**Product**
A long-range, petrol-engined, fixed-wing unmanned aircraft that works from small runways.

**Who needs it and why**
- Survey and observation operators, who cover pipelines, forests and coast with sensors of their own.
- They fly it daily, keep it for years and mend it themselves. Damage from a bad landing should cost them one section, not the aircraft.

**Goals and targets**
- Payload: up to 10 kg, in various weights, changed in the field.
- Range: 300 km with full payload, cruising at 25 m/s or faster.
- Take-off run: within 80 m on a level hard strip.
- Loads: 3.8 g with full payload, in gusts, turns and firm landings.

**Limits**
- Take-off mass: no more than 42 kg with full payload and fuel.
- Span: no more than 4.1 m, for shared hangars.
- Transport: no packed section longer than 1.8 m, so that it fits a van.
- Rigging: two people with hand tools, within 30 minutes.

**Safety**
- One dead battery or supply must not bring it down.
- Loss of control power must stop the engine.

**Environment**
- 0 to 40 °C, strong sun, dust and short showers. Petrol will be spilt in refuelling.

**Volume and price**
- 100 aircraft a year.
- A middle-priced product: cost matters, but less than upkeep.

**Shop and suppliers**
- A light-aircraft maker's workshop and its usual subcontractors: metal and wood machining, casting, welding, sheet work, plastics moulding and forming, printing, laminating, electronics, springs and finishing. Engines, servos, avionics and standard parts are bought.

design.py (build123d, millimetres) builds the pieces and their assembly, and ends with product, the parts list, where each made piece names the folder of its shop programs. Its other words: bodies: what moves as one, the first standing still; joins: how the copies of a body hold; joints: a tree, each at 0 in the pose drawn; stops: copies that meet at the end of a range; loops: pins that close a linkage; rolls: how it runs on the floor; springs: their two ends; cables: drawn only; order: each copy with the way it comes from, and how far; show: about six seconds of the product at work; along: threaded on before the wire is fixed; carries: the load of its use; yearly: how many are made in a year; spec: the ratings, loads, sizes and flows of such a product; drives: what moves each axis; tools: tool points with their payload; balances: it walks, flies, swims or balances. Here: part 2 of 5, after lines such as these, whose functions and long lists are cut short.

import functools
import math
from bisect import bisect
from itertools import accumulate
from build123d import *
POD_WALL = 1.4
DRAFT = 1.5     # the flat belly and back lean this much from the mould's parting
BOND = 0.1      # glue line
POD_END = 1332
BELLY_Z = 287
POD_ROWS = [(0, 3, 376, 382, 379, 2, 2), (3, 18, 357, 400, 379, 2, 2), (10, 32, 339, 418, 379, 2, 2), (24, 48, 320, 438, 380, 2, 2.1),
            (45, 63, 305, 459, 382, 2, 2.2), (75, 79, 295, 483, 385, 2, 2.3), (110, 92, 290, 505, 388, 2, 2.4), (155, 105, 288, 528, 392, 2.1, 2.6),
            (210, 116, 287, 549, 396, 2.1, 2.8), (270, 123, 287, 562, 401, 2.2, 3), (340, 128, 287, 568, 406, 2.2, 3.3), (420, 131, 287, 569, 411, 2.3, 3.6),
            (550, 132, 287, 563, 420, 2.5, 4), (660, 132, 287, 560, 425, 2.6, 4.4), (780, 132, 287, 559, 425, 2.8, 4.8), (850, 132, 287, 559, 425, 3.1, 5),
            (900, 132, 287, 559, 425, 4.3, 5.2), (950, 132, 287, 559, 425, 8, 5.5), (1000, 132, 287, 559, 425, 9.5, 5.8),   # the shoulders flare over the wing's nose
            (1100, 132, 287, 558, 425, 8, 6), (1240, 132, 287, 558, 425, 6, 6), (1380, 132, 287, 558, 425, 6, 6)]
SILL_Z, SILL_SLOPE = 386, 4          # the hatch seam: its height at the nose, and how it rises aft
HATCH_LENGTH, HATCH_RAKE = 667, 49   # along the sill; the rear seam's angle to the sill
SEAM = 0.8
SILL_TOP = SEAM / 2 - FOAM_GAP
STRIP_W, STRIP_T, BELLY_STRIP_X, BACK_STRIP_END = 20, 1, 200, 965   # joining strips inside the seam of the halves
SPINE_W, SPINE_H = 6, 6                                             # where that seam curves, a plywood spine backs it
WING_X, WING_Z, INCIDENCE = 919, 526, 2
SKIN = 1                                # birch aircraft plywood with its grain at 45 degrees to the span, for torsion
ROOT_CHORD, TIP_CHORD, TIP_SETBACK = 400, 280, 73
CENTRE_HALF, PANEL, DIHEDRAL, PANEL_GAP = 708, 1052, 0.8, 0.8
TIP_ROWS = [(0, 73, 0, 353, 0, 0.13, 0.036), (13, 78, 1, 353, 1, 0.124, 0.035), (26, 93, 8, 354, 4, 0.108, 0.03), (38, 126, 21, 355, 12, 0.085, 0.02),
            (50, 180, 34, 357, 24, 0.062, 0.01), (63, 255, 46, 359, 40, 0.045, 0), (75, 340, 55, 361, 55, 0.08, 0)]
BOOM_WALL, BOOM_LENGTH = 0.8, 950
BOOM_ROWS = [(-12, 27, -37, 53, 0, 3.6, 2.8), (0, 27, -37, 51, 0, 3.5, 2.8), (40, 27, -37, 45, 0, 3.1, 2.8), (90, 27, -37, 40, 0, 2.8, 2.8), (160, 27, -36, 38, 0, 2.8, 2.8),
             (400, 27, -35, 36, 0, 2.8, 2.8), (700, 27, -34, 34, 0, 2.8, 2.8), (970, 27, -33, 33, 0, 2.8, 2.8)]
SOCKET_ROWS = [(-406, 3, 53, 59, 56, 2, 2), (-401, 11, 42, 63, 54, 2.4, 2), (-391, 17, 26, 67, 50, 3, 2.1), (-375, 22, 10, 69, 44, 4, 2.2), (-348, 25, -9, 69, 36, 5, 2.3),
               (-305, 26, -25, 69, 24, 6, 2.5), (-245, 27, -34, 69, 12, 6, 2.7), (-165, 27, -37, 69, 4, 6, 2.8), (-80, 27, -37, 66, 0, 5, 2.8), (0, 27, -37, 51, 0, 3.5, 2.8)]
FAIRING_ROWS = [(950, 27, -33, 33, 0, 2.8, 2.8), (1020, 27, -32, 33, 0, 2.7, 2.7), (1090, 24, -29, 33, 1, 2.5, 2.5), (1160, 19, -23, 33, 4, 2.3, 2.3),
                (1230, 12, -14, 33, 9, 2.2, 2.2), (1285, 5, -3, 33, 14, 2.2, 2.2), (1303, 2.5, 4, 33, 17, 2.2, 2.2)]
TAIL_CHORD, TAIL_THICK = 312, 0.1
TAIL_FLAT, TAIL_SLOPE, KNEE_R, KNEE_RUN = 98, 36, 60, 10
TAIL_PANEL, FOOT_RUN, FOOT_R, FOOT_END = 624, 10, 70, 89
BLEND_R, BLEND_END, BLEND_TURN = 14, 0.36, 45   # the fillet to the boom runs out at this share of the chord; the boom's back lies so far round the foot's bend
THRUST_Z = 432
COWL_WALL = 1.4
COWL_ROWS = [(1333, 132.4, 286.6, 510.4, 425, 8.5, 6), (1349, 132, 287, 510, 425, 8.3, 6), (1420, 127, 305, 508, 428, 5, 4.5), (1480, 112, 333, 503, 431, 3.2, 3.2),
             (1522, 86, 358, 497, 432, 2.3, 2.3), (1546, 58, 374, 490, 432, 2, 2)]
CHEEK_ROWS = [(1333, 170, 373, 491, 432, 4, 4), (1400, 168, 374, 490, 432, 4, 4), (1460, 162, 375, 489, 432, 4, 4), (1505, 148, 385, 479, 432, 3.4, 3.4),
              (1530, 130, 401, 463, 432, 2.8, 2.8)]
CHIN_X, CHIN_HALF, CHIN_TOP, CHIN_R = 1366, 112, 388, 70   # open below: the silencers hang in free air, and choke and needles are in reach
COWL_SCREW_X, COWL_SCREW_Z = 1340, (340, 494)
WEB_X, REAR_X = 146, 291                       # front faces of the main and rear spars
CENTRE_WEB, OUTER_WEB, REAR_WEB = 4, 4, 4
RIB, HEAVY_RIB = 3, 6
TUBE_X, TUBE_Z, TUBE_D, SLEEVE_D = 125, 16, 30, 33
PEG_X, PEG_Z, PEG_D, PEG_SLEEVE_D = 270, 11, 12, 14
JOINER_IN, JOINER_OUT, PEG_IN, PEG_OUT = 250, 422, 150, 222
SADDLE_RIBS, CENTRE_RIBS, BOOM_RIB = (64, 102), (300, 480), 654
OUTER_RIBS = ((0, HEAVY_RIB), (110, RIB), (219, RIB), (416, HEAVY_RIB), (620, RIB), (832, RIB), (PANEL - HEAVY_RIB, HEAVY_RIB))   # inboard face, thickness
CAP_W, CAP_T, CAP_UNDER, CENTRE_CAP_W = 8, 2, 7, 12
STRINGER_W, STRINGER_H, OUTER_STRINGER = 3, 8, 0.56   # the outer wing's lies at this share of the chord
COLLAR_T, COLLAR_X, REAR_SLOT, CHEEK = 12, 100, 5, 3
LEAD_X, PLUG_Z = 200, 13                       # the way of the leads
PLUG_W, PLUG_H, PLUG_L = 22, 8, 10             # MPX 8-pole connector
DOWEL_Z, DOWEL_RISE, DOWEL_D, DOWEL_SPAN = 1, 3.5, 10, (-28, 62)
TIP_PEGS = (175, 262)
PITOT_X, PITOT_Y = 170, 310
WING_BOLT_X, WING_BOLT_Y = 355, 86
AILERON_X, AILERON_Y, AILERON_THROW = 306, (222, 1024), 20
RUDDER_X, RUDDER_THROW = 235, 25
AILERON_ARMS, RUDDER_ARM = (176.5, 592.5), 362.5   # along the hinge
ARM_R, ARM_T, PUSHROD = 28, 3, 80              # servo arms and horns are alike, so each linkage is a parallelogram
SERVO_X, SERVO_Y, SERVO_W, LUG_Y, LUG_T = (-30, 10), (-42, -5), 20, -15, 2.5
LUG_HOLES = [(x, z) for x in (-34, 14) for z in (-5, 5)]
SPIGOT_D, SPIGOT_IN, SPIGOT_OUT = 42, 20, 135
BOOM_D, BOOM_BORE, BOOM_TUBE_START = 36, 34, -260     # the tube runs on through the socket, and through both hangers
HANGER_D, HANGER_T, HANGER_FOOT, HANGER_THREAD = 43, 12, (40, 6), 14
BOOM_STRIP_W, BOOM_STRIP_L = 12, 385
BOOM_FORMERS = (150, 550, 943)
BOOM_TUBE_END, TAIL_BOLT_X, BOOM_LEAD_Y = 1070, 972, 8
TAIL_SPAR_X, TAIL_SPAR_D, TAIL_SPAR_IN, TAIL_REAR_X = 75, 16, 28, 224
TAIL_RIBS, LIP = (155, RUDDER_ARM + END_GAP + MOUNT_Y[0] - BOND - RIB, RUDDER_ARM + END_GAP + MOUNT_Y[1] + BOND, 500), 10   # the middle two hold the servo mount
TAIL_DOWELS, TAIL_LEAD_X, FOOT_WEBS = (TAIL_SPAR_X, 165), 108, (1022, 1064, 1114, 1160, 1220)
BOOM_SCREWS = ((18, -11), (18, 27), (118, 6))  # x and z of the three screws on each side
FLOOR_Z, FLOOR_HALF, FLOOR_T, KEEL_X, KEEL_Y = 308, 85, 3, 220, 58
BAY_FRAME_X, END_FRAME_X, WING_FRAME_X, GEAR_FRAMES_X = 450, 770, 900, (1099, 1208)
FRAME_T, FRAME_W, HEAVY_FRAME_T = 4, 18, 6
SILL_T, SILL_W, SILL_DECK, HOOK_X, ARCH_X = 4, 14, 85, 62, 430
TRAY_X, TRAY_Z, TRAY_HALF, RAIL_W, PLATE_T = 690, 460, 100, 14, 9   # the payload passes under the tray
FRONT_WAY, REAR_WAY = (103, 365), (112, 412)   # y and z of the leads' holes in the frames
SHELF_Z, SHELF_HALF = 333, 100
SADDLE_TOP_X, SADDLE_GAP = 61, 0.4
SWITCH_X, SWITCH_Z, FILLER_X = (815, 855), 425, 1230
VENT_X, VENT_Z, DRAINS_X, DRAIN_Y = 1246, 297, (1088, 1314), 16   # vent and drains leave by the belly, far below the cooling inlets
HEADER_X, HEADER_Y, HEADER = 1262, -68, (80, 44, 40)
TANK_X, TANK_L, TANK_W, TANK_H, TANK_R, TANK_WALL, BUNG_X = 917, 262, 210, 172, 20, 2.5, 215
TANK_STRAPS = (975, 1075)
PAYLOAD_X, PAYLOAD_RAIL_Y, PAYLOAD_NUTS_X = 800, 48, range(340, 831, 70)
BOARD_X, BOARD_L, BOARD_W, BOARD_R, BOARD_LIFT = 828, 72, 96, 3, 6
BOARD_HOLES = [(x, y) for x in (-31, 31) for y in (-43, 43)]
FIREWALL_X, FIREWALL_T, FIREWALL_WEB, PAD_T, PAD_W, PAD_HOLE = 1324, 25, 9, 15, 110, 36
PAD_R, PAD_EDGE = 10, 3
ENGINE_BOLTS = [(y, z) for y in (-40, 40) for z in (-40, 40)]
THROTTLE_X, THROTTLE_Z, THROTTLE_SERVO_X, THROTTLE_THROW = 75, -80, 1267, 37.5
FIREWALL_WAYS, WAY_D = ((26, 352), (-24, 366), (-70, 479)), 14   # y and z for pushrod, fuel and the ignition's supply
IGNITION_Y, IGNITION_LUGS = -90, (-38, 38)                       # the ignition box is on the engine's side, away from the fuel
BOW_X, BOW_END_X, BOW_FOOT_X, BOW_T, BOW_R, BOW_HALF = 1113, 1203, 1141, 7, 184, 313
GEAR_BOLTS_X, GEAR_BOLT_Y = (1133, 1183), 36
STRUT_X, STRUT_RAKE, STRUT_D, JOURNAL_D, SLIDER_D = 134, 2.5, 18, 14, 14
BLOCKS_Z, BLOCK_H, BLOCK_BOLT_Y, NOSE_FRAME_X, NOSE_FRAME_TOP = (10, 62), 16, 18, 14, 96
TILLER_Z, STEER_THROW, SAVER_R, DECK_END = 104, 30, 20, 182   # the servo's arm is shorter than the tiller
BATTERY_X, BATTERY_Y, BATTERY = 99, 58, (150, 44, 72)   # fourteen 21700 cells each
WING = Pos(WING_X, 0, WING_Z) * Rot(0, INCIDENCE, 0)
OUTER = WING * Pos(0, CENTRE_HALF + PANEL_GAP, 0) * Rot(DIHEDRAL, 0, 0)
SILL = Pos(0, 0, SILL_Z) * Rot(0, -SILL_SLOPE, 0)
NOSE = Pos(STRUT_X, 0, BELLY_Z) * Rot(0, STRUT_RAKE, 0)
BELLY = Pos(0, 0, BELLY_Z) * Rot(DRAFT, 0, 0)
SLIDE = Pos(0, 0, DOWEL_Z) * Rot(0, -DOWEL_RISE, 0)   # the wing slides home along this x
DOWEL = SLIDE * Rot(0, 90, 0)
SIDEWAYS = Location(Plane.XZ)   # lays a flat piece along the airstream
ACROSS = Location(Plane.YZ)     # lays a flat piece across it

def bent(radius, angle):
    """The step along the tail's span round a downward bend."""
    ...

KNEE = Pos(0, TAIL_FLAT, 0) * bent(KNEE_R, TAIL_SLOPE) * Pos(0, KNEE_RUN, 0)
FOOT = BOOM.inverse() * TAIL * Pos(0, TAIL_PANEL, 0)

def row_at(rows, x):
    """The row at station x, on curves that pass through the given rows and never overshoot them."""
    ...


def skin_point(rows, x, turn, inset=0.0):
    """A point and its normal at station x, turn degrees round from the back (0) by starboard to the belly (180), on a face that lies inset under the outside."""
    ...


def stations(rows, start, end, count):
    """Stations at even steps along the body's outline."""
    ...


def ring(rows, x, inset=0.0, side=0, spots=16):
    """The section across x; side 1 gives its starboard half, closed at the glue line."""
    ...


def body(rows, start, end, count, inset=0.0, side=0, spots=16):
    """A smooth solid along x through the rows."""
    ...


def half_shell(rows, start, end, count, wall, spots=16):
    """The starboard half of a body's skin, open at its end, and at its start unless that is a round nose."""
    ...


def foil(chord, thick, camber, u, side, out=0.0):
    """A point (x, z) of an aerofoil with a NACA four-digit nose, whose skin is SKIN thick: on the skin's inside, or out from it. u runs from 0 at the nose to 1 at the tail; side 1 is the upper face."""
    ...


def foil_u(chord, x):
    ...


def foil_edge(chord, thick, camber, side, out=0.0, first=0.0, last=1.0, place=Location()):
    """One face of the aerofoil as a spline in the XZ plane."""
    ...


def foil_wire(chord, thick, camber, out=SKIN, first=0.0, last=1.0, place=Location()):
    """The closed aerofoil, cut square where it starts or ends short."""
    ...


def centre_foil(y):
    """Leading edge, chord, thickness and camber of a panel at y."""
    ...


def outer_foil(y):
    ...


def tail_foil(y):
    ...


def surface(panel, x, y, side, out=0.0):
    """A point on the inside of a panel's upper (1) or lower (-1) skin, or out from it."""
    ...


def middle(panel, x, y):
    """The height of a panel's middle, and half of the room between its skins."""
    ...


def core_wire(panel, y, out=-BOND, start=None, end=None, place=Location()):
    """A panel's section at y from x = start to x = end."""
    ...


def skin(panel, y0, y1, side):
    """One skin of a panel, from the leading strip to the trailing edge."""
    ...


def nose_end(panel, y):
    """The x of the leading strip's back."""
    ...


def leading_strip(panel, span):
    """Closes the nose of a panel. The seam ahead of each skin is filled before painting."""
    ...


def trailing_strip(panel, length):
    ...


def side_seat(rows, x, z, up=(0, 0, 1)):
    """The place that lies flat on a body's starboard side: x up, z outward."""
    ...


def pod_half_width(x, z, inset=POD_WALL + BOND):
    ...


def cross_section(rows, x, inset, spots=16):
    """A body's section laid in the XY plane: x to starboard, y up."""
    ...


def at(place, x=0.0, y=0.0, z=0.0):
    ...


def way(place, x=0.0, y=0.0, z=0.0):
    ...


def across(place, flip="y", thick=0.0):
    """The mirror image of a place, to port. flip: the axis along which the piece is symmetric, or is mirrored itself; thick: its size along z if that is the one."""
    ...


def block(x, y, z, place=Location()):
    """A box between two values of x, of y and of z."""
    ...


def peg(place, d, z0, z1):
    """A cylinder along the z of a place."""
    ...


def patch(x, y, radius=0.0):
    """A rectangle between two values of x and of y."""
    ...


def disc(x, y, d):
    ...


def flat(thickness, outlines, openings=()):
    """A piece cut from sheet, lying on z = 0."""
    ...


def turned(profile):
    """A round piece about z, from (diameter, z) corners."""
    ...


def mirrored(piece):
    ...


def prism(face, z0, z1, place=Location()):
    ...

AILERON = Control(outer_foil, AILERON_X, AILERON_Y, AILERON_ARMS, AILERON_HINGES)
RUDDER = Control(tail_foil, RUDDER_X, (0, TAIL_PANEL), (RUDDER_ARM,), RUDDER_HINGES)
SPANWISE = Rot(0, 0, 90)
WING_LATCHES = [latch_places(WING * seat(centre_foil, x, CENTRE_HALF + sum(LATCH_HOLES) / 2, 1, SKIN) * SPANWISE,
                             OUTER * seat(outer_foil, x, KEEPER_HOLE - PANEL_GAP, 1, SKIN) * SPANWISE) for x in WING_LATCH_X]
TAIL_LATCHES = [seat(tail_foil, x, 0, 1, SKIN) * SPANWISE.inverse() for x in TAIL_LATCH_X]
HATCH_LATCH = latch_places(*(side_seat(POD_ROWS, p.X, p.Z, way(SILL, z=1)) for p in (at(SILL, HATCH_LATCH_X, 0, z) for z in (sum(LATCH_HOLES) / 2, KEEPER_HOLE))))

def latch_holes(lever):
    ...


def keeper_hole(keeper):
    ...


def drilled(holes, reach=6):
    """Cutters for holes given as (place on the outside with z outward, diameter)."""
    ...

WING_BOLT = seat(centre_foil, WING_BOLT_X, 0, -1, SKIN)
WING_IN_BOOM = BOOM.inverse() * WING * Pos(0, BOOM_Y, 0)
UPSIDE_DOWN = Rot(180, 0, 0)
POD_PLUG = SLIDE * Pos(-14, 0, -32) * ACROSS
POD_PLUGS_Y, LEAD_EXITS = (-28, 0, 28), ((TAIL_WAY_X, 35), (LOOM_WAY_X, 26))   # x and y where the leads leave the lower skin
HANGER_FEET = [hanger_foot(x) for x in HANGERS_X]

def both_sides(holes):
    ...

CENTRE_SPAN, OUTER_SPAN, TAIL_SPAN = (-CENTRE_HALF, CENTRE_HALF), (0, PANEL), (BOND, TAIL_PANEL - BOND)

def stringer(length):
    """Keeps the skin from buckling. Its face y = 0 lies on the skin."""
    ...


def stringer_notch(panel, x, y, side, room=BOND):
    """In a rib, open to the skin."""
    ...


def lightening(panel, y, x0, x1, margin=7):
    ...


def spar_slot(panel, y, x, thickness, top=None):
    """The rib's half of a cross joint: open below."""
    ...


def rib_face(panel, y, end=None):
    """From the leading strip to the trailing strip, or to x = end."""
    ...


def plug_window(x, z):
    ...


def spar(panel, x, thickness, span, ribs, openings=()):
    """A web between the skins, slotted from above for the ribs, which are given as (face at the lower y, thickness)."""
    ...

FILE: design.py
def make_plug_bracket():
    """Bonded under the wing's nose. Its three plugs meet their sockets in the pod as the wing slides home on its dowels."""
    half, wall = POD_PLUGS_Y[-1] + PLUG_W / 2 + 3, 1.5
    front, low = at(SLIDE.inverse() * POD_PLUG, y=-PLUG_H / 2 - 2, z=PLUG_L / 2).X, at(SLIDE.inverse() * POD_PLUG, y=-PLUG_H / 2 - 2).Z
    side_view = Face(Wire.make_polygon([(front, low), (front + 12, low), (50, -14), (50, -7), (front, -7)]))
    with BuildPart() as room:
        add(block((front + 3, 60), (wall - half, half - wall), (low - 1, -7 - wall), SLIDE))
        add(wing_room(wall, 2 * half)[0], mode=Mode.SUBTRACT)
    with BuildPart() as bracket:
        add(prism(side_view, -half, half, SLIDE * SIDEWAYS))
        add([room.part, wing_room(BOND / 2, 4 * half)[0], *(prism(plug_window(y, 0), 0, PLUG_L, POD_PLUG) for y in POD_PLUGS_Y)], mode=Mode.SUBTRACT)
    return bracket.part


def make_pitot_pad():
    """Holds the mast, and is bonded to the skin and the rib beside it."""
    return flat(HEAVY_RIB, [patch((-15, 15), (CENTRE_RIBS[0] + RIB + BOND - PITOT_Y, 14), 2)], [disc(0, 0, 8.1)])


# ======== Outer wings: y from the root, on the starboard side
def outer_cuts(side):
    """The aileron's cut-out; the lower skin ends further forward and has the servo bays."""
    edge = AILERON_X if side > 0 else REAR_X + REAR_WEB + 0.5
    return [patch((edge, ROOT_CHORD + 40), AILERON_Y, 1.6), *(AILERON.lid_window(y) for y in AILERON_ARMS if side < 0)]


def outer_top_holes():
    return [keeper_hole(OUTER.inverse() * keeper) for _, keeper in WING_LATCHES]


@functools.cache
def make_starboard_top_skin():
    with BuildPart() as piece:
        add(skin(outer_foil, 0, PANEL, 1))
        add([*(prism(face, -5, 60) for face in outer_cuts(1)), *drilled(outer_top_holes())], mode=Mode.SUBTRACT)
    return piece.part


@functools.cache
def make_starboard_lower_skin():
    with BuildPart() as piece:
        add(skin(outer_foil, 0, PANEL, -1))
        add([prism(face, -30, 5) for face in outer_cuts(-1)], mode=Mode.SUBTRACT)
    return piece.part


def make_port_top_skin():
    return mirrored(make_starboard_top_skin())


def make_port_lower_skin():
    return mirrored(make_starboard_lower_skin())


@functools.cache
def make_starboard_leading_strip():
    return leading_strip(outer_foil, OUTER_SPAN)


def make_port_leading_strip():
    return mirrored(make_starboard_leading_strip())


def make_outer_trailing_strip():
    """From the root to the aileron."""
    return trailing_strip(outer_foil, AILERON_Y[0] - 2)


def outer_stringer_x(y):
    lead, chord, *_ = outer_foil(y)
    return lead + OUTER_STRINGER * chord


def make_outer_stringer():
    return stringer(CAP_L)


def cap_z(y, side):
    """The middle of a spar cap, which runs straight from root to tip."""
    root, tip = (surface(outer_foil, WEB_X + OUTER_WEB, end, side).Z - side * CAP_UNDER for end in (0, PANEL))
    return root + (tip - root) * y / PANEL


def level(z, y):
    """The height, in the outer panel at y, of what lies at z in the centre wing."""
    return z - (y + PANEL_GAP) * math.tan(math.radians(DIHEDRAL))


def outer_rib(number):
    inboard, thickness = OUTER_RIBS[number - 1]
    y, centre = inboard + thickness, inboard + thickness / 2
    whole, lead, last = y <= AILERON_Y[0], outer_foil(y)[0], number == len(OUTER_RIBS)
    openings = [spar_slot(outer_foil, y, WEB_X, OUTER_WEB), lightening(outer_foil, y, lead + 32, 80 if y <= JOINER_OUT else 124)]
    if y <= JOINER_OUT:
        openings.append(disc(TUBE_X, level(TUBE_Z, centre), TUBE_D + 2 * BOND))
    if whole:
        openings += [spar_slot(outer_foil, y, REAR_X, REAR_WEB), disc(PEG_X, level(PEG_Z, centre), PEG_D + 2 * BOND)]
    if number == 1:
        openings += [plug_window(LEAD_X, level(PLUG_Z, centre)), disc(238, middle(outer_foil, 238, y)[0], 24)]
    elif last:
        openings += [spar_slot(outer_foil, y, REAR_X, REAR_WEB), lightening(outer_foil, y, 200, 240), *(disc(x, middle(outer_foil, x, y)[0], 6.2) for x in TIP_PEGS)]
    else:
        openings += [lightening(outer_foil, y, 178, 196), lightening(outer_foil, y, 250, 268) if not whole else disc(244, middle(outer_foil, 244, y)[0], 20),
                     stringer_notch(outer_foil, outer_stringer_x(centre), centre, 1, 1.5 * BOND)]
        aft, slot = WEB_X + OUTER_WEB, max(CAP_T + 2 * BOND, 0.75 * thickness)   # no narrower than the laser cuts
        openings += [patch((aft, aft + slot), (cap_z(centre, s) - CAP_W / 2 - BOND, cap_z(centre, s) + CAP_W / 2 + BOND)) for s in (1, -1)]
    return flat(thickness, [rib_face(outer_foil, y, None if whole else sum(outer_foil(y)[:2]) - 10 if last else REAR_X - BOND)], openings)


def make_outer_rib_1():
    return outer_rib(1)


def make_outer_rib_2():
    return outer_rib(2)


def make_outer_rib_3():
    return outer_rib(3)


def make_outer_rib_4():
    return outer_rib(4)


def make_outer_rib_5():
    return outer_rib(5)


def make_outer_rib_6():
    return outer_rib(6)


def make_outer_rib_7():
    return outer_rib(7)


COLLARS_Y = (HEAVY_RIB + BOND, OUTER_RIBS[3][0] - BOND - COLLAR_T)


def joiner_collar(inboard):
    """Doubles a rib where the joiner bears hardest, and ties it to the main spar."""
    outline = Face(core_wire(outer_foil, inboard + COLLAR_T, start=COLLAR_X, end=WEB_X - BOND, place=SIDEWAYS.inverse()))
    return flat(COLLAR_T, [outline], [disc(TUBE_X, level(TUBE_Z, inboard + COLLAR_T / 2), TUBE_D + 3 * BOND)])


def make_root_collar():
    return joiner_collar(COLLARS_Y[0])


def make_end_collar():
    return joiner_collar(COLLARS_Y[1])


def make_closing_rib():
    """Closes the trailing edge beside the aileron's tip."""
    y = AILERON_Y[1] + RIB
    return flat(RIB, [Face(core_wire(outer_foil, y, start=REAR_X + REAR_WEB + BOND, end=sum(outer_foil(y)[:2]) - 10, place=SIDEWAYS.inverse()))])


def make_outer_main_spar():
    return spar(outer_foil, WEB_X, OUTER_WEB, OUTER_SPAN, OUTER_RIBS)


def make_outer_rear_spar():
    return spar(outer_foil, REAR_X, REAR_WEB, OUTER_SPAN, OUTER_RIBS[:3] + OUTER_RIBS[-1:], AILERON.block_notches(REAR_X + REAR_WEB))


def tip_wire(y, out=SKIN, first=0.0, last=1.0):
    y, x0, z0, x1, z1, thick, camber = row_at(TIP_ROWS, y)
    place = Pos(x0, y, z0) * Rot(0, math.degrees(math.atan2(z0 - z1, x1 - x0)), 0)
    return foil_wire(math.hypot(x1 - x0, z1 - z0), thick, camber, out, first, last, place)


@functools.cache
def make_starboard_wing_tip():
    """Raked and curled up."""
    span = TIP_ROWS[-1][0]
    with BuildPart() as tip:
        add(Solid.make_loft([tip_wire(span * k / 12) for k in range(13)]))
        add(Solid.make_loft([tip_wire(2 + 6 * k, -0.9 - 0.2 * k, 0.24, 0.88) for k in range(6)], ruled=True), mode=Mode.SUBTRACT)
        add(prism(lightening(outer_foil, PANEL, 200, 240), -3, 1, SIDEWAYS), mode=Mode.SUBTRACT)
        add([peg(Pos(x, 0, middle(outer_foil, x, PANEL)[0]) * SIDEWAYS, 6, -1, HEAVY_RIB) for x in TIP_PEGS])
    return tip.part


def make_port_wing_tip():
    return mirrored(make_starboard_wing_tip())


# ======== Booms
AFT = Rot(0, 90, 0)                   # turns z aft
SOCKET_SPLIT = -376                   # the whole socket is longer than the printer is high
SOCKET_PEG = Pos(SOCKET_SPLIT, 0, 34) * AFT
BOOM_LAID = Rot(0, 45, 0)             # a boom's half lies corner to corner on its sheet
BOOM_SPAN = (0.3, BOOM_LENGTH - 0.2)
BOOM_HOLES = [(side_seat(BOOM_ROWS, x, z), 4.5) for x, z in BOOM_SCREWS]
TAIL_BOLT_HEAD, TAIL_BOLT_NUT = -22.5, 32.5


def wing_room(gap, width):
    """The wing with a gap round it, and all above its chord plane."""
    section = Face(core_wire(centre_foil, 0, out=SKIN + gap, place=Pos(0, -width / 2, 0)))
    return [Solid.extrude(section, (0, width, 0)), block((-60, ROOT_CHORD + 60), (-width / 2, width / 2), (-0.5, 100))]


def socket_blank(start, end):
    """The socket's outer shape under the wing, between two stations."""
    with BuildPart() as blank:
        add(body(SOCKET_ROWS, SOCKET_ROWS[0][0], 0, 24, spots=8))
        for cutter in wing_room(0.03, 80):
            add(WING_IN_BOOM * cutter, mode=Mode.SUBTRACT)
        add(block((start, end), (-40, 40), (-50, 80)), mode=Mode.INTERSECT)
    return blank.part


def make_socket_nose():
    with BuildPart() as nose:
        add(socket_blank(SOCKET_ROWS[0][0] - 1, SOCKET_SPLIT - BOND))
        add(peg(SOCKET_PEG, 10, -2, 4))
    return nose.part


def hanger_outline(foot):
    """Seen along the boom: a ring round the tube, a post and a foot."""
    high, (wide, thick) = foot.position.Z, HANGER_FOOT
    with BuildSketch() as plan:
        Circle(HANGER_D / 2)
        add([patch((-HANGER_T / 2, HANGER_T / 2), (0, high)), patch((-wide / 2, wide / 2), (high - thick, high))])
        fillet([v for v in plan.vertices() if abs(abs(v.X) - HANGER_T / 2) < 0.01], 4)
    return plan.sketch


def hanger(foot):
    """Bolted up to the wing. Two of them take the tail's load from the boom's tube, so that the socket only fairs the joint."""
    bore = BOOM_D + BOND
    with BuildPart() as piece:
        extrude(hanger_outline(foot), amount=HANGER_T, dir=(0, 0, 1))
        add(turned([(0, 0), (bore, 0), (bore, HANGER_T - 0.8), (bore + 1.6, HANGER_T), (0, HANGER_T)]), mode=Mode.SUBTRACT)
        add([peg(hanger_thread(foot), d, -deep, 0) for d, deep in ((5, HANGER_THREAD), (4.2, HANGER_THREAD + 3))], mode=Mode.SUBTRACT)
    return piece.part


def hanger_thread(foot):
    return Pos(0, foot.position.Z, HANGER_T / 2) * Rot(-90, 0, 0)


def make_front_hanger():
    return hanger(HANGER_FEET[0])


def make_rear_hanger():
    return hanger(HANGER_FEET[1])


def make_boom_socket():
    """Bonded under the wing by a flange along each edge. It holds the spigot, and the socket for the tail's lead."""
    wall, slot, jack = 1.1, 18, BOOM_TUBE_START - PLUG_L / 2
    everywhere = lambda x, z: block(x, (-40, 40), z)
    with BuildPart() as flanges:
        add([WING_IN_BOOM * Pos(0, s * (slot + 10), 0) * wing_room(wall, 20)[0] for s in (-1, 1)])
        add([block((-HANGER_T / 2 - 1, HANGER_T / 2 + 1), (-HANGER_D / 2 - 0.5, HANGER_D / 2 + 0.5), (-20, 80), foot) for foot in HANGER_FEET], mode=Mode.SUBTRACT)
    with BuildPart() as room:
        add(body(SOCKET_ROWS, SOCKET_SPLIT + 3, -2, 20, wall, spots=8))
        add([flanges.part, peg(AFT, SPIGOT_D + 3, -SPIGOT_IN, 0), everywhere((-16, 0), (44, 80)), everywhere((jack - 1.5, jack + 1.5), (-50, PLUG_H))], mode=Mode.SUBTRACT)
    with BuildPart() as socket:
        add(socket_blank(SOCKET_SPLIT, 1))
        add(room.part, mode=Mode.SUBTRACT)
        add([peg(AFT, SPIGOT_D + 2 * BOND, -SPIGOT_IN - 1, 1), prism(plug_window(0, 0), jack - 3, jack + 3, ACROSS), peg(SOCKET_PEG, 10 + 2 * BOND, -1, 5)], mode=Mode.SUBTRACT)
    return socket.part


def make_boom_spigot():
    """Bonded into the socket. The boom's tube slides through it and its skin over it, held by three screws a side."""
    clear, wall, bore = BOOM_WALL + 0.25, 1.1, BOOM_D + 0.6
    with BuildPart() as room:
        add([Solid.make_loft([ring(BOOM_ROWS, x, clear + wall, spots=8) for x in range(2, SPIGOT_OUT + 4, 15)]), block((27, 110), (-40, 40), (-60, 60))])
        add([peg(AFT, bore + 2 * wall, -SPIGOT_IN, SPIGOT_OUT + 5), *(peg(place, 10, -9.5, 2) for place, _ in both_sides(BOOM_HOLES)),
             *(block((-SPIGOT_IN, SPIGOT_OUT + 5), (-y, y), (-z, z)) for y, z in ((wall / 2, 70), (50, wall / 2)))], mode=Mode.SUBTRACT)
    with BuildPart() as spigot:
        add(Solid.make_loft([ring(BOOM_ROWS, x, clear, spots=8) for x in range(0, SPIGOT_OUT + 1, 15)]))
        add(room.part, mode=Mode.SUBTRACT)
        add(peg(AFT, SPIGOT_D, -SPIGOT_IN, 1))
        add(AFT * turned([(0, -SPIGOT_IN), (bore, -SPIGOT_IN), (bore, SPIGOT_OUT - 1), (bore + 1, SPIGOT_OUT), (0, SPIGOT_OUT)]), mode=Mode.SUBTRACT)
        add([peg(place, 5, -12, 2) for place, _ in both_sides(BOOM_HOLES)], mode=Mode.SUBTRACT)
    return spigot.part


@functools.cache
def make_right_boom_half():
    with BuildPart() as half:
        add(BOOM_LAID * half_shell(BOOM_ROWS, *BOOM_SPAN, 24, BOOM_WALL, 8))
        add(drilled([(BOOM_LAID * place, d) for place, d in BOOM_HOLES]), mode=Mode.SUBTRACT)
    return half.part


def make_left_boom_half():
    return mirrored(make_right_boom_half())


def boom_former(x):
    return flat(HEAVY_RIB, [cross_section(BOOM_ROWS, x + HEAVY_RIB, BOOM_WALL + BOND, 8)], [disc(0, 0, BOOM_D + 2 * BOND)])


def make_front_boom_former():
    return boom_former(BOOM_FORMERS[0])


def make_middle_boom_former():
    return boom_former(BOOM_FORMERS[1])


def make_rear_boom_former():
    return boom_former(BOOM_FORMERS[2])


def make_boom_strip():
    """Backs the seam of a boom's halves from one former to the next."""
    return flat(BOOM_WALL, [patch((0, BOOM_STRIP_L), (-BOOM_STRIP_W / 2, BOOM_STRIP_W / 2))])


def boom_strip_place(former, turn):
    """Inside the back (turn 0) or the belly (180), with z toward the tube."""
    start = former + HEAVY_RIB + 1
    edge = [skin_point(BOOM_ROWS, start + BOOM_STRIP_L * k / 8, abs(turn - 13), BOOM_WALL + BOND / 2)[0].Z for k in range(9)]
    inward = 1 if turn else -1
    sag = max(inward * (z - edge[0] - (edge[-1] - edge[0]) * k / 8) for k, z in enumerate(edge))
    along = Vector(BOOM_STRIP_L, 0, edge[-1] - edge[0])
    return Location(Plane((start, 0, edge[0] + inward * sag), along, along.cross(Vector(0, inward, 0))))


def make_boom_plug():
    """Bonded into the tube's end, where it takes the tail bolt's pull. The servo lead passes beside the bolt."""
    with BuildPart() as plug:
        add(turned([(0, -8), (BOOM_BORE - 1.2, -8), (BOOM_BORE - 0.2, -7), (BOOM_BORE - 0.2, 8), (0, 8)]))
        add([peg(AFT, 4.5, -20, 20), *(peg(Pos(0, s * (BOOM_LEAD_Y + 1.5), 0), 11, -9, 9) for s in (-1, 1))], mode=Mode.SUBTRACT)
    return plug.part


def make_plug_holder():
    """Holds a plug in each end of the tube, so that the lead connects as the boom and the tail slide home."""
    return flat(PLUG_L / 2, [disc(0, 0, BOOM_BORE - 2 * BOND)], [plug_window(0, 0)])


# ======== Tail
PRINT_WALL = 0.9


def tail_wire(place, out=SKIN, start=None, end=None):
    return core_wire(tail_foil, 0, out, start, end, place)


def tail_bend(start, run, radius, angle, run_out=0.0, hollow=False):
    """The tail's section, or the room inside it, swept along a straight, round a bend and along another straight."""
    a, m, b = (start * Pos(0, run, 0) * bent(radius, angle * k / 2) for k in range(3))
    path = [Edge.make_line(start.position, a.position), Edge.make_three_point_arc(a.position, m.position, b.position)]
    path += [Edge.make_line(b.position, at(b, y=run_out))] if run_out else []
    section = tail_wire(start, SKIN - PRINT_WALL, 4, TAIL_CHORD - 14) if hollow else tail_wire(start)
    return Solid.sweep(Face(section), Wire(path))


def web(x):
    """A wall across a printed shell at a station."""
    return block((x - PRINT_WALL / 2, x + PRINT_WALL / 2), (-200, 200), (-100, 200))


def tail_lip(place, toward):
    """The lip that the panel's skins are bonded to, with the socket for its spar; then what is cut from them."""
    axis = place * Pos(TAIL_SPAR_X, 0, 0) * Rot(-90 * toward, 0, 0)
    face = place * SIDEWAYS
    lip = Solid.extrude(Face(tail_wire(place * Pos(0, -toward, 0), -BOND, nose_end(tail_foil, 0) + BOND, TAIL_REAR_X - BOND)), way(place, y=toward * (LIP + 1)))
    return ([lip, peg(axis, TAIL_SPAR_D + 5, -TAIL_SPAR_IN - 2, 0)],
            [peg(axis, TAIL_SPAR_D + 2 * BOND, -TAIL_SPAR_IN, LIP + 1),
             *(prism(lightening(tail_foil, 0, *x, 2), -toward * (LIP + 1), toward * 5, face) for x in ((22, 50), (100, 212)))])


def blend_wire(turn, grow):
    """The tail's nose so far round the foot's bend, grown most at the leading edge."""
    place = FOOT * Pos(0, FOOT_RUN, 0) * bent(FOOT_R, turn)
    half = [foil(*tail_foil(0)[1:], math.sqrt(BLEND_END) * k / 8, 1, SKIN - 0.2 + grow * (1 - k / 8) ** 2) for k in range(9)]
    edge = Edge.make_spline([at(place, x, 0, z) for x, z in [*((x, -z) for x, z in half[:0:-1]), *half]], parameters=list(range(17)))
    return Wire([edge, Edge.make_line(edge @ 1, edge @ 0)])


def foot_blend():
    """The fillet between the tail's leading edge and the boom; it ends under the boom's skin."""
    arc = [(BLEND_TURN - math.degrees(BLEND_R * (1 - math.sin(a)) / FOOT_R), BLEND_R * (1 - math.cos(a))) for a in map(math.radians, (0, 20, 40, 60))]
    return Solid.make_loft([blend_wire(*step) for step in (*arc, (BLEND_TURN + 1, BLEND_R), (BLEND_TURN + 7, 1.5 * BLEND_R))])


@functools.cache
def make_starboard_tail_foot():
    """The boom's end and the tail's root in one fairing, which slides onto the boom's tube."""
    first, last = FAIRING_ROWS[0][0], FAIRING_ROWS[-1][0]
    lip, ways = tail_lip(FOOT, -1)
    webs = [web(x) - peg(Pos(0, 0, 6) * AFT, 10, first, last) for x in FOOT_WEBS]
    with BuildPart() as foot:
        add(body(FAIRING_ROWS, first, last, 12, spots=8))
        add(tail_bend(FOOT, FOOT_RUN, FOOT_R, FOOT_END - TAIL_SLOPE))
        add(foot_blend())
        add(body(FAIRING_ROWS, first + 2, last - 20, 12, PRINT_WALL, spots=8) - webs, mode=Mode.SUBTRACT)
        add(tail_bend(FOOT * Pos(0, 1.5, 0), FOOT_RUN - 1.5, FOOT_R, FOOT_END - TAIL_SLOPE - 1, hollow=True) - webs, mode=Mode.SUBTRACT)
        add([*lip, peg(AFT, BOOM_D + 3.3, first + 1, BOOM_TUBE_END + 4), peg(Pos(TAIL_BOLT_X, 0, 0), 12, -32.1, 32.4)])
        bolt = Pos(TAIL_BOLT_X, 0, 0)
        add([*ways, prism(plug_window(0, 0), BOOM_TUBE_END - 1, BOOM_TUBE_END + 6, ACROSS), peg(bolt, 4.5, -40, 40), peg(bolt, 8, -40, TAIL_BOLT_HEAD), peg(bolt, 5, TAIL_BOLT_NUT - 6.5, 40),
             AFT * turned([(0, first), (BOOM_D + 2.3, first), (BOOM_D + 0.3, first + 1), (BOOM_D + 0.3, BOOM_TUBE_END), (0, BOOM_TUBE_END)])], mode=Mode.SUBTRACT)
    return foot.part


def make_port_tail_foot():
    return mirrored(make_starboard_tail_foot())


def tail_top(screws):
    """Half of the flat top with the knee."""
    lip, ways = tail_lip(KNEE, 1)
    dowels = [Pos(x, 0, 0) * Rot(-90, 0, 0) for x in TAIL_DOWELS]
    with BuildPart() as top:
        add(tail_bend(Pos(0, 0.2, 0), TAIL_FLAT - 0.2, KNEE_R, TAIL_SLOPE, KNEE_RUN))
        add(tail_bend(Pos(0, 2, 0), TAIL_FLAT - 2, KNEE_R, TAIL_SLOPE, KNEE_RUN - 1.5, hollow=True) - [web(x) for x in TAIL_DOWELS], mode=Mode.SUBTRACT)
        add([*lip, *(peg(place, 13, 1, 23) for place in dowels), *(peg(place, 8, -8, -0.6) for place in screws)])
        add([*ways, *(peg(place, 8.1, -1, 20.5) for place in dowels), *(peg(place, 1.7, -9, 1) for place in screws)], mode=Mode.SUBTRACT)
    return top.part


def make_starboard_tail_top():
    return tail_top([place for latch in TAIL_LATCHES for place, _ in latch_holes(latch)])


def make_port_tail_top():
    return mirrored(tail_top([across(keeper_hole(latch)[0]) for latch in TAIL_LATCHES]))


INNER_SKIN_END = TAIL_REAR_X + REAR_WEB + 0.3


def tail_cut(end):
    return patch((end, TAIL_CHORD + 40), (-10, TAIL_PANEL + 10))


def tail_skin(side, *cuts):
    with BuildPart() as piece:
        add(skin(tail_foil, *TAIL_SPAN, side))
        add([prism(face, -30, 30) for face in cuts], mode=Mode.SUBTRACT)
    return piece.part


def make_tail_outer_skin():
    return tail_skin(1, tail_cut(RUDDER_X))


def make_starboard_tail_inner_skin():
    return tail_skin(-1, tail_cut(INNER_SKIN_END), RUDDER.lid_window(RUDDER_ARM))


def make_port_tail_inner_skin():
    return mirrored(make_starboard_tail_inner_skin())


def make_tail_leading_strip():
    return leading_strip(tail_foil, TAIL_SPAN)


def make_tail_rib():
    return flat(RIB, [rib_face(tail_foil, 0, TAIL_REAR_X - BOND)], [disc(TAIL_SPAR_X, 0, TAIL_SPAR_D + 2 * BOND), lightening(tail_foil, 0, 24, 50, 5), lightening(tail_foil, 0, 104, 204, 5)])


def make_tail_rear_spar():
    return spar(tail_foil, TAIL_REAR_X, REAR_WEB, TAIL_SPAN, [], RUDDER.block_notches(TAIL_REAR_X + REAR_WEB))


# ======== Pod
SIDE_VIEW = SIDEWAYS.inverse()
SADDLE = WING * WING_BOLT
STEERING_DECK_Z = TILLER_Z + LUG_Y - FRAME_T
SWITCH_BODY = (19, 12.7, 11)
FILLER, VENT = side_seat(POD_ROWS, FILLER_X, SWITCH_Z), side_seat(POD_ROWS, VENT_X, VENT_Z)


def hatch_zone(grow):
    """The hatch as seen from the side, grown by half of the seam."""
    rake = math.radians(HATCH_RAKE)
    corner = HATCH_LENGTH + grow * math.tan(rake / 2)
    zone = Face(Wire.make_polygon([(-60, -grow), (corner, -grow), (corner + 280 / math.tan(rake), 280 - grow), (-60, 280 - grow)]))
    return SIDE_VIEW * SILL * SIDEWAYS * zone.fillet_2d(10.5 + grow, [zone.vertices().group_by(Axis.Y)[0].sort_by(Axis.X)[-1]])


def saddle_zone():
    """What is cut away for the wing, as seen from the side: its nose tucks in under the pod's back."""
    shape = centre_foil(0)[1:]
    upper = foil_edge(*shape, 1, SKIN + SADDLE_GAP, 0, foil_u(ROOT_CHORD, SADDLE_TOP_X), SIDE_VIEW)
    lower = foil_edge(*shape, -1, SKIN + SADDLE_GAP, 0, 0.99, SIDE_VIEW)
    end, top = lower @ 1, upper @ 1
    corners = [end, end + Vector(60, 3), Vector(end.X + 60, 90), Vector(top.X, 90), top]
    return SIDE_VIEW * WING * SIDEWAYS * Face(Wire([upper, lower, *(Edge.make_line(a, b) for a, b in zip(corners, corners[1:]))]))


def switch_windows():
    return [patch((x - SWITCH_BODY[0] / 2 - 0.2, x + SWITCH_BODY[0] / 2 + 0.2), (SWITCH_Z - SWITCH_BODY[1] / 2 - 0.2, SWITCH_Z + SWITCH_BODY[1] / 2 + 0.2), 1.6) for x in SWITCH_X]


def pod_holes(starboard):
    belly = [*((x, GEAR_BOLT_Y, 6.6) for x in GEAR_BOLTS_X), *((x, DRAIN_Y, 6) for x in DRAINS_X)]
    holes = [(NOSE * UPSIDE_DOWN * Pos(0, 0, -2), STRUT_D + 1), *latch_holes(HATCH_LATCH[0]), *((BELLY * Pos(x, y, 0) * UPSIDE_DOWN, d) for x, y, d in belly)]
    return holes + [(FILLER, 12.1), (VENT, 6.1)] * starboard

@functools.cache
def pod_skin():
    return half_shell(POD_ROWS, 0, POD_END, 56, POD_WALL)


def pod_half(starboard):
    cuts = [hatch_zone(SEAM / 2), saddle_zone(), *(switch_windows() if starboard else [])]
    with BuildPart() as half:
        add(pod_skin())
        add([*(prism(face, -150, 10, SIDEWAYS) for face in cuts), *drilled(pod_holes(starboard))], mode=Mode.SUBTRACT)
    return half.part


def make_starboard_pod_half():
    return pod_half(True)


def make_port_pod_half():
    return mirrored(pod_half(False))


@functools.cache
def make_starboard_hatch_half():
    with BuildPart() as half:
        add(pod_skin())
        add(prism(hatch_zone(-SEAM / 2), -150, 10, SIDEWAYS), mode=Mode.INTERSECT)
        add(drilled([keeper_hole(HATCH_LATCH[1])]), mode=Mode.SUBTRACT)
    return half.part


def make_port_hatch_half():
    return mirrored(make_starboard_hatch_half())


def plan_outline(place, xs, heights, inset=POD_WALL + 1.5 * BOND):
    """The pod's inside where a nearly level plate lies between two heights of a place."""
    points = [Vector(x, min(pod_half_width(p.X, p.Z, inset) for p in (at(place, x, 0, z) for z in heights))) for x in xs]
    right, left = (Edge.make_spline([Vector(p.X, s * p.Y) for p in points]) for s in (1, -1))
    return Face(Wire([right, Edge.make_line(right @ 1, left @ 1), left, Edge.make_line(left @ 0, right @ 0)]))


SILL_STATIONS = (14, 20, 28, 38, 50, 66, 85, 110, 140, 175, 215, 260, 310, 370, 430, 500, 575, HATCH_LENGTH - 8)


def sill(heights, end, openings=()):
    room = plan_outline(SILL, [x for x in SILL_STATIONS[:-1] if x >= SILL_DECK] + [end], heights, POD_WALL + SILL_W)
    return flat(SILL_T, [plan_outline(SILL, SILL_STATIONS, heights)], [room, *openings])


def make_sill():
    """Stiffens the bay's edge; the hatch's hook passes through its front deck."""
    return sill((SILL_TOP - SILL_T, SILL_TOP), HATCH_LENGTH, [patch((HOOK_X - 26, HOOK_X), (-10.3, 10.3), 1)])


def make_hatch_rim():
    return sill((SEAM / 2, SEAM / 2 + SILL_T), HATCH_LENGTH - 30)


def make_hatch_hook():
    """Slides aft under the sill's deck."""
    top, under = SEAM / 2, SILL_TOP - SILL_T - 0.04
    with BuildPart() as hook:
        with BuildSketch(Plane.XZ):
            Polygon((-12, top), (-12, under - 4), (10, under - 4), (10, under - 1.5), (6, under), (-0.2, under), (-0.2, top), align=None)
        extrude(amount=10, both=True)
    return hook.part


def inside_point(x, y, turn=179.8, inset=POD_WALL + BOND / 2):
    """A point of the glue line on the inside of the pod's belly (turn 179.8) or back (0.2), and the normal there."""
    side, end = 90, turn
    for _ in range(16):
        turn = (side + end) / 2
        point, normal = skin_point(POD_ROWS, x, turn, inset)
        side, end = (turn, end) if point.Y > y else (side, turn)
    return point, normal


def inside_height(x, y, turn=179.8):
    return inside_point(x, y, turn)[0].Z


BELLY_STRIP_Z = inside_height(BELLY_STRIP_X, STRIP_W / 2)
BACK_STRIP_Z = inside_height(END_FRAME_X, STRIP_W / 2, 0.2) - STRIP_T


def make_belly_strip():
    return flat(STRIP_T, [patch((BELLY_STRIP_X, FIREWALL_X - BOND), (-STRIP_W / 2, STRIP_W / 2))])


def make_back_strip():
    return flat(STRIP_T, [patch((END_FRAME_X + FRAME_T + BOND, BACK_STRIP_END), (-STRIP_W / 2, STRIP_W / 2))])


def strip_notch(z):
    """In a frame, for the strip that lies at that height."""
    return patch((-STRIP_W / 2 - BOND, STRIP_W / 2 + BOND), (z - BOND, z + 9) if z > THRUST_Z else (z - 9, z + STRIP_T + BOND))


def spine(start, end, turn):
    """Backs the seam of the belly (turn 179.8) or the back (0.2) between two stations."""
    spots = [inside_point(x, SPINE_W / 2, turn, POD_WALL + BOND) for x in stations(POD_ROWS, start, end, 30)]
    outer, inner = (Edge.make_spline([Vector((p - n * deep).X, (p - n * deep).Z) for p, n in spots]) for deep in (0, SPINE_H))
    return flat(SPINE_W, [Face(Wire([outer, Edge.make_line(outer @ 1, inner @ 1), inner, Edge.make_line(inner @ 0, outer @ 0)]))])


def make_nose_spine():
    return spine(6, STRUT_X - 14, 179.8)


def make_hatch_spine():
    return spine(8, END_FRAME_X - 24, 0.2)


def frame_outline(x, thickness):
    return (cross_section(POD_ROWS, x + thickness / 2, POD_WALL + 1.6 * BOND) - strip_notch(BELLY_STRIP_Z)).face()


def above(z):
    return patch((-200, 200), (z, 700))


def frame_opening(x, floor, half=200):
    return (cross_section(POD_ROWS, x, FRAME_W) & patch((-half, half), (floor, 700))).face()


def make_hatch_arch():
    foot = at(SILL, (ARCH_X + RIB) / math.cos(math.radians(SILL_SLOPE)), 0, SEAM / 2 + SILL_T).Z + BOND
    crown = inside_height(ARCH_X + RIB, SPINE_W / 2, 0.2) - SPINE_H - BOND
    return flat(RIB, [frame_outline(ARCH_X, RIB)],
                [patch((-200, 200), (200, foot)), cross_section(POD_ROWS, ARCH_X, SILL_W), patch((-SPINE_W / 2 - BOND, SPINE_W / 2 + BOND), (crown, 700))])


def make_nose_frame():
    """Raked with the strut, whose two bearing blocks it carries."""
    front, points = NOSE * Pos(NOSE_FRAME_X, 0, 0), []
    for turn in range(80, 181, 10):
        z = BELLY_Z
        for _ in range(3):
            point = skin_point(POD_ROWS, at(front, z=z - BELLY_Z).X, min(turn, 179.8), POD_WALL + BOND)[0]
            z = point.Z
        points.append(Vector(point.Y * (turn < 180), at(front.inverse(), *point).Z))
    edge = Edge.make_spline(points + [Vector(-p.X, p.Y) for p in points[-2::-1]])
    floor = at(front.inverse(), front.position.X + 4, 0, FLOOR_Z).Z
    return flat(HEAVY_FRAME_T, [Face(Wire([edge, Edge.make_line(edge @ 1, edge @ 0)]))],
                [above(NOSE_FRAME_TOP), *(disc(s * BLOCK_BOLT_Y, z + BLOCK_H / 2, 4.5) for s in (-1, 1) for z in BLOCKS_Z), *(disc(s * 58, 56, 36) for s in (-1, 1)),
                 *(patch((s * 32 - BOND, s * 56 + BOND) if s > 0 else (-56 - BOND, -32 + BOND), z) for s in (-1, 1)
                   for z in ((floor - 0.3, floor + FLOOR_T + 1.2), (STEERING_DECK_Z - BOND, STEERING_DECK_Z + FRAME_T + 0.4)))])


def make_bay_frame():
    top = at(SILL, BAY_FRAME_X / math.cos(math.radians(SILL_SLOPE)), 0, SILL_TOP - SILL_T).Z - BOND
    return flat(FRAME_T, [frame_outline(BAY_FRAME_X, FRAME_T)], [above(top), frame_opening(BAY_FRAME_X, FLOOR_Z), patch((-FLOOR_HALF - BOND, FLOOR_HALF + BOND), (FLOOR_Z, 340))])


def make_bay_end_frame():
    """The tray's rails rest on its two ledges."""
    ledge = TRAY_Z - PLATE_T
    return flat(FRAME_T, [frame_outline(END_FRAME_X, FRAME_T)], [frame_opening(END_FRAME_X, ledge), patch((-FLOOR_HALF - BOND, FLOOR_HALF + BOND), (FLOOR_Z, ledge + 10)),
                                                                 *(disc(s * FRONT_WAY[0], FRONT_WAY[1], 18) for s in (-1, 1))])


def dowel_at(x):
    """The height of the wing's dowels at station x."""
    axis = WING * DOWEL
    return at(axis, z=(x - axis.position.X) / way(axis, z=1).X).Z


def make_wing_frame():
    """Takes the wing's two dowels, the sockets for its three plugs and the rails' ends."""
    rails = [patch((s * (TRAY_HALF + BOND), s * (TRAY_HALF - RAIL_W - BOND)), (TRAY_Z - PLATE_T - BOND, TRAY_Z + FLOOR_T + 0.2)) for s in (-1, 1)]
    plug_z = at(WING * POD_PLUG, z=-HEAVY_FRAME_T / 2).Z
    sockets = [patch((y - PLUG_W / 2 - BOND, y + PLUG_W / 2 + BOND), (plug_z - PLUG_H / 2 - 1.5 * BOND, plug_z + PLUG_H / 2 + 1.5 * BOND)) for y in POD_PLUGS_Y]
    return flat(HEAVY_FRAME_T, [frame_outline(WING_FRAME_X, 0)],
                [patch((-FLOOR_HALF - BOND, FLOOR_HALF + BOND), (FLOOR_Z, 330)), patch((-100, 100), (318, 440), 14), patch((-74, 74), (420, 482), 14), patch((-62, 62), (509, 541), 14),
                 *rails, *sockets, strip_notch(BACK_STRIP_Z), *(disc(s * REAR_WAY[0], REAR_WAY[1], 12) for s in (-1, 1)),
                 *(disc(s * WING_BOLT_Y, dowel_at(WING_FRAME_X + HEAVY_FRAME_T / 2), DOWEL_D + 0.3) for s in (-1, 1))])


def gear_frame(x, thickness, floor):
    top = min(at(WING, *surface(centre_foil, face - WING_X, 0, -1, SKIN)).Z for face in (x, x + thickness)) - 0.6
    return flat(thickness, [frame_outline(x, thickness)], [above(top), patch((-113, 113), (floor, 600), 12)])


def make_front_gear_frame():
    return gear_frame(GEAR_FRAMES_X[0], PLATE_T, FLOOR_Z)


def make_rear_gear_frame():
    return gear_frame(GEAR_FRAMES_X[1], FRAME_T, SHELF_Z)


def make_floor():
    """From the nose frame, which its two tabs enter, to the rear gear frame. Its front is notched for the bearing block's nuts."""
    nose = at(NOSE, NOSE_FRAME_X + HEAVY_FRAME_T, 0, FLOOR_Z + FLOOR_T - BELLY_Z + 1).X + BOND
    side = [(nose - HEAVY_FRAME_T, 32), (nose - HEAVY_FRAME_T, 56), (nose, 56), (nose, 66), (260, FLOOR_HALF), (GEAR_FRAMES_X[1] - BOND, FLOOR_HALF)]
    outline = Face(Wire.make_polygon([(nose, 32), *side, *((x, -y) for x, y in side[::-1]), (nose, -32)]))
    nuts = patch((nose - 10, nose + 14), (-27, 27), 4)
    windows = [(195, 100, 55), (330, 100, 34), (475, 115, 34), (615, 115, 34), (805, 75, 34), (995, 60, 55), (1118, 78, 55)]
    return flat(FLOOR_T, [outline], [nuts, *(patch((x, x + length), (-half, half), 18) for x, length, half in windows),
                                     *(disc(x, s * PAYLOAD_RAIL_Y, 5.2) for x in PAYLOAD_NUTS_X for s in (-1, 1))])


def make_payload_rail():
    """On the floor beside a keel, with a row of M4 tee nuts through both."""
    return flat(FLOOR_T, [patch((PAYLOAD_NUTS_X[0] - 12, WING_FRAME_X - 12), (-7, 7), 3)], [disc(x, 0, 5.5) for x in PAYLOAD_NUTS_X])


def keel(start, end, notches=()):
    """Stands between belly and floor from one frame to the next."""
    low = Edge.make_spline([Vector(x, inside_height(x, KEEL_Y + FRAME_T)) for x in (start + BOND + (end - start - 2 * BOND) * k / 4 for k in range(5))])
    corners = [low @ 1, Vector(end - BOND, FLOOR_Z), Vector(start + BOND, FLOOR_Z), low @ 0]
    return flat(FRAME_T, [Face(Wire([low, *(Edge.make_line(a, b) for a, b in zip(corners, corners[1:]))]))], notches)


def make_nose_keel():
    return keel(KEEL_X, BAY_FRAME_X)


def make_bay_keel():
    return keel(BAY_FRAME_X + FRAME_T, END_FRAME_X)


def make_aft_bay_keel():
    return keel(END_FRAME_X + FRAME_T, WING_FRAME_X)


def make_tank_keel():
    """Notched for the tank's straps."""
    return keel(WING_FRAME_X + HEAVY_FRAME_T, GEAR_FRAMES_X[0], [patch((x - 11, x + 11), (FLOOR_Z - 2.5, FLOOR_Z + 1)) for x in TANK_STRAPS])


def strap_slots(x, y, width):
    """For a strap round what stands there."""
    return [patch((x - 11, x + 11), (y + s * width / 2, y + s * (width / 2 + 4))) for s in (-1, 1)]


def make_steering_deck():
    """Carries the steering servo, and a battery each side of it, strapped down between the nose frame and a stop."""
    start = NOSE_FRAME_X + HEAVY_FRAME_T + BOND
    deck = plan_outline(NOSE, (start, 50, 80, 115, DECK_END), (STEERING_DECK_Z, STEERING_DECK_Z + FRAME_T))
    tabs = [patch((NOSE_FRAME_X, start + 1), (s * 32, s * 56)) for s in (-1, 1)]
    slots = [slot for s in (-1, 1) for slot in strap_slots(BATTERY_X, s * BATTERY_Y, BATTERY[1])]
    return flat(FRAME_T, [deck, *tabs], [*servo_seat(PUSHROD, ARM_R - SAVER_R), *slots])


def make_battery_stop():
    half = BATTERY_Y + BATTERY[1] / 2
    return flat(HEAVY_FRAME_T, [patch((BATTERY_X + BATTERY[0] / 2 + 0.5, DECK_END), (-half, half), 1)])


def servo_seat(x, y=0.0):
    """The openings for an upright servo whose spline is there."""
    return [patch((x + SERVO_X[0] - 0.4, x + SERVO_X[1] + 0.4), (y - SERVO_W / 2 - 0.4, y + SERVO_W / 2 + 0.4)), *(disc(x + along, y + aside, 3.2) for along, aside in LUG_HOLES)]


def make_engine_shelf():
    """Carries the throttle servo, the header tank and the fuel filter."""
    return flat(FRAME_T, [patch((GEAR_FRAMES_X[1], FIREWALL_X + FIREWALL_T - FIREWALL_WEB - BOND), (-SHELF_HALF, SHELF_HALF))],
                [*servo_seat(THROTTLE_SERVO_X), *strap_slots(HEADER_X, HEADER_Y, HEADER[1]), patch((GEAR_FRAMES_X[1] + 18, FIREWALL_X - 6), (30, SHELF_HALF - 14), 10)])


def make_tray_rail():
    return flat(PLATE_T, [patch((TRAY_X, WING_FRAME_X + HEAVY_FRAME_T), (-RAIL_W / 2, RAIL_W / 2))], [disc(TRAY_X + 12, 0, 2.2)])


def make_avionics_tray():
    """Slides in on the rails until its tabs enter the wing frame; two screws hold its front."""
    tabs = [patch((WING_FRAME_X - 2, WING_FRAME_X + HEAVY_FRAME_T), (s * (TRAY_HALF - 0.2), s * (TRAY_HALF - RAIL_W + 0.2))) for s in (-1, 1)]
    holes = [*(disc(TRAY_X + 12, s * (TRAY_HALF - RAIL_W / 2), 3.2) for s in (-1, 1)), *(disc(BOARD_X + x, y, 3.4) for x, y in BOARD_HOLES)]
    return flat(FLOOR_T, [patch((TRAY_X, WING_FRAME_X - 0.2), (-TRAY_HALF + 0.2, TRAY_HALF - 0.2), 1), *tabs], [*holes, patch((BOARD_X - 20, BOARD_X + 20), (-32, 32), 8)])


def make_gear_pad():
    return flat(PLATE_T, [patch((GEAR_FRAMES_X[0] + PLATE_T + BOND, GEAR_FRAMES_X[1] - BOND), (STRIP_W / 2 + 1, 54))], [disc(x, GEAR_BOLT_Y, 7.5) for x in GEAR_BOLTS_X])


def make_saddle_plate():
    """Lies under the wing's trailing edge and holds the nuts of its two bolts."""
    front = -24
    back = (FIREWALL_X - BOND - at(SADDLE, z=-PLATE_T).X) / way(SADDLE, x=1).X
    half = min(pod_half_width(p.X, p.Z - SADDLE_GAP, POD_WALL + 0.01) for p in (at(SADDLE, front), at(SADDLE, back)))
    return flat(PLATE_T, [patch((front, back), (-half, half))], [patch((front - 20, back - 16), (-45, 45), 10), *(disc(0, s * WING_BOLT_Y, 7.5) for s in (-1, 1))])


def firewall_outline():
    return Pos(0, -THRUST_Z) * cross_section(COWL_ROWS, FIREWALL_X + FIREWALL_T, COWL_WALL + 1.5 * BOND)


def firewall_pocket():
    return patch((-120, 120), (-131, 66), 40)


def firewall_holes():
    """Centre and diameter, about the thrust line."""
    return [(0, 0, PAD_HOLE), *((y, z, 7.5) for y, z in ENGINE_BOLTS), *((y, z - THRUST_Z, WAY_D) for y, z in FIREWALL_WAYS)]


FIREWALL = Pos(FIREWALL_X, 0, THRUST_Z) * ACROSS
IGNITION = FIREWALL * Pos(IGNITION_Y, 0, FIREWALL_T) * SPANWISE
COWL_HOLES = both_sides([(side_seat(COWL_ROWS, COWL_SCREW_X, z), 3.2) for z in COWL_SCREW_Z])


def firewall_pilots():
    """For the screws of the cowl and of the ignition box: place and depth."""
    return [*((FIREWALL.inverse() * place, 14) for place, _ in COWL_HOLES), *((FIREWALL.inverse() * IGNITION * Pos(x, 0, 0), FIREWALL_WEB + 1) for x in IGNITION_LUGS)]


def make_firewall():
    """Its rim takes the pod's end and the cowl; it is pocketed from the front for lightness."""
    with BuildPart() as wall:
        add(prism(firewall_outline(), 0, FIREWALL_T))
        with BuildSketch():
            add(firewall_pocket())
        extrude(amount=FIREWALL_T - FIREWALL_WEB, mode=Mode.SUBTRACT)
        add([peg(Pos(y, z, 0), d, 0, FIREWALL_T) for y, z, d in firewall_holes()], mode=Mode.SUBTRACT)
        add([peg(place, 2.2, -deep, 0) for place, deep in firewall_pilots()], mode=Mode.SUBTRACT)
    return wall.part


def make_engine_pad():
    with BuildPart() as pad:
        with BuildSketch():
            RectangleRounded(PAD_W, PAD_W, PAD_R)
        extrude(amount=PAD_T)
        chamfer(pad.edges().group_by(Axis.Z)[-1], PAD_EDGE)
        with Locations((0, 0, PAD_T)):
            Hole(PAD_HOLE / 2)
            with Locations(*ENGINE_BOLTS):
                Hole(3.3)
    return pad.part


def cowl_bodies(inset, run_out):
    """The cowl's middle and its cheeks, carried on forward past the rim."""
    return [body(rows, rows[0][0] - run_out - k, rows[-1][0] - inset, count, inset, spots=spots) for k, (rows, count, spots) in enumerate(((COWL_ROWS, 30, 16), (CHEEK_ROWS, 20, 12)))]


def cowl_openings():
    """For the hub and the cooling air, as seen from behind: each outlet takes a cheek's end outside the hub's round face."""
    with BuildSketch() as outlets:
        add(cross_section(CHEEK_ROWS, CHEEK_ROWS[-1][0] - 1, 6, 12))
        add(disc(0, THRUST_Z, 2 * COWL_ROWS[-1][1] + 6), mode=Mode.SUBTRACT)
        fillet([v for v in outlets.vertices() if abs(v.Y - THRUST_Z) > 15], 4)
    return [disc(0, THRUST_Z, 68), *outlets.faces()]


def chin_opening():
    """As seen from behind: all below the cheeks, but for a ring round the hub."""
    with BuildSketch() as chin:
        add(patch((-CHIN_HALF, CHIN_HALF), (BELLY_Z - 15, CHIN_TOP)))
        add(disc(0, THRUST_Z, 2 * CHIN_R), mode=Mode.SUBTRACT)
        fillet(chin.vertices().group_by(Axis.Y)[-1], 12)
    return chin.face()


def make_cowl():
    """The cheeks are open in front and lead the cooling air over the cylinders to two outlets beside the hub."""
    first, last = COWL_ROWS[0][0], COWL_ROWS[-1][0]
    with BuildPart() as cowl:
        add(cowl_bodies(0, 24))
        for room in cowl_bodies(COWL_WALL, 28):
            add(room, mode=Mode.SUBTRACT)
        add([*(prism(face, 1490, last + 1, ACROSS) for face in cowl_openings()), prism(chin_opening(), CHIN_X, last + 1, ACROSS), *drilled(COWL_HOLES)], mode=Mode.SUBTRACT)
        split(bisect_by=Plane.YZ.offset(first))
    return cowl.part


def tank_body(inset=0.0):
    box = block((inset, TANK_L - inset), (inset - TANK_W / 2, TANK_W / 2 - inset), (inset, TANK_H - inset))
    return box.fillet(TANK_R - inset, box.edges())


def make_fuel_tank():
    """Holds 8.6 litres at the centre of gravity"""
    with BuildPart() as tank:
        add(tank_body())
        add([tank_body(TANK_WALL), peg(Pos(BUNG_X, 0, TANK_H), 25, -10, 1)], mode=Mode.SUBTRACT)
    return tank.part


# ======== Main gear
BOW_FLAT = (BOW_HALF - BOW_T - BOW_R - (BOW_T + BOW_R) * math.sin(math.radians(DRAFT))) / math.cos(math.radians(DRAFT))
BOW = BELLY * Pos(0, 0, -BOND)   # on the paint and a film of sealant
BOW_KNEE = BOW * Pos(0, BOW_FLAT, -BOW_T)
BOW_LEG = BOW_KNEE * bent(BOW_R, 90 + DRAFT)
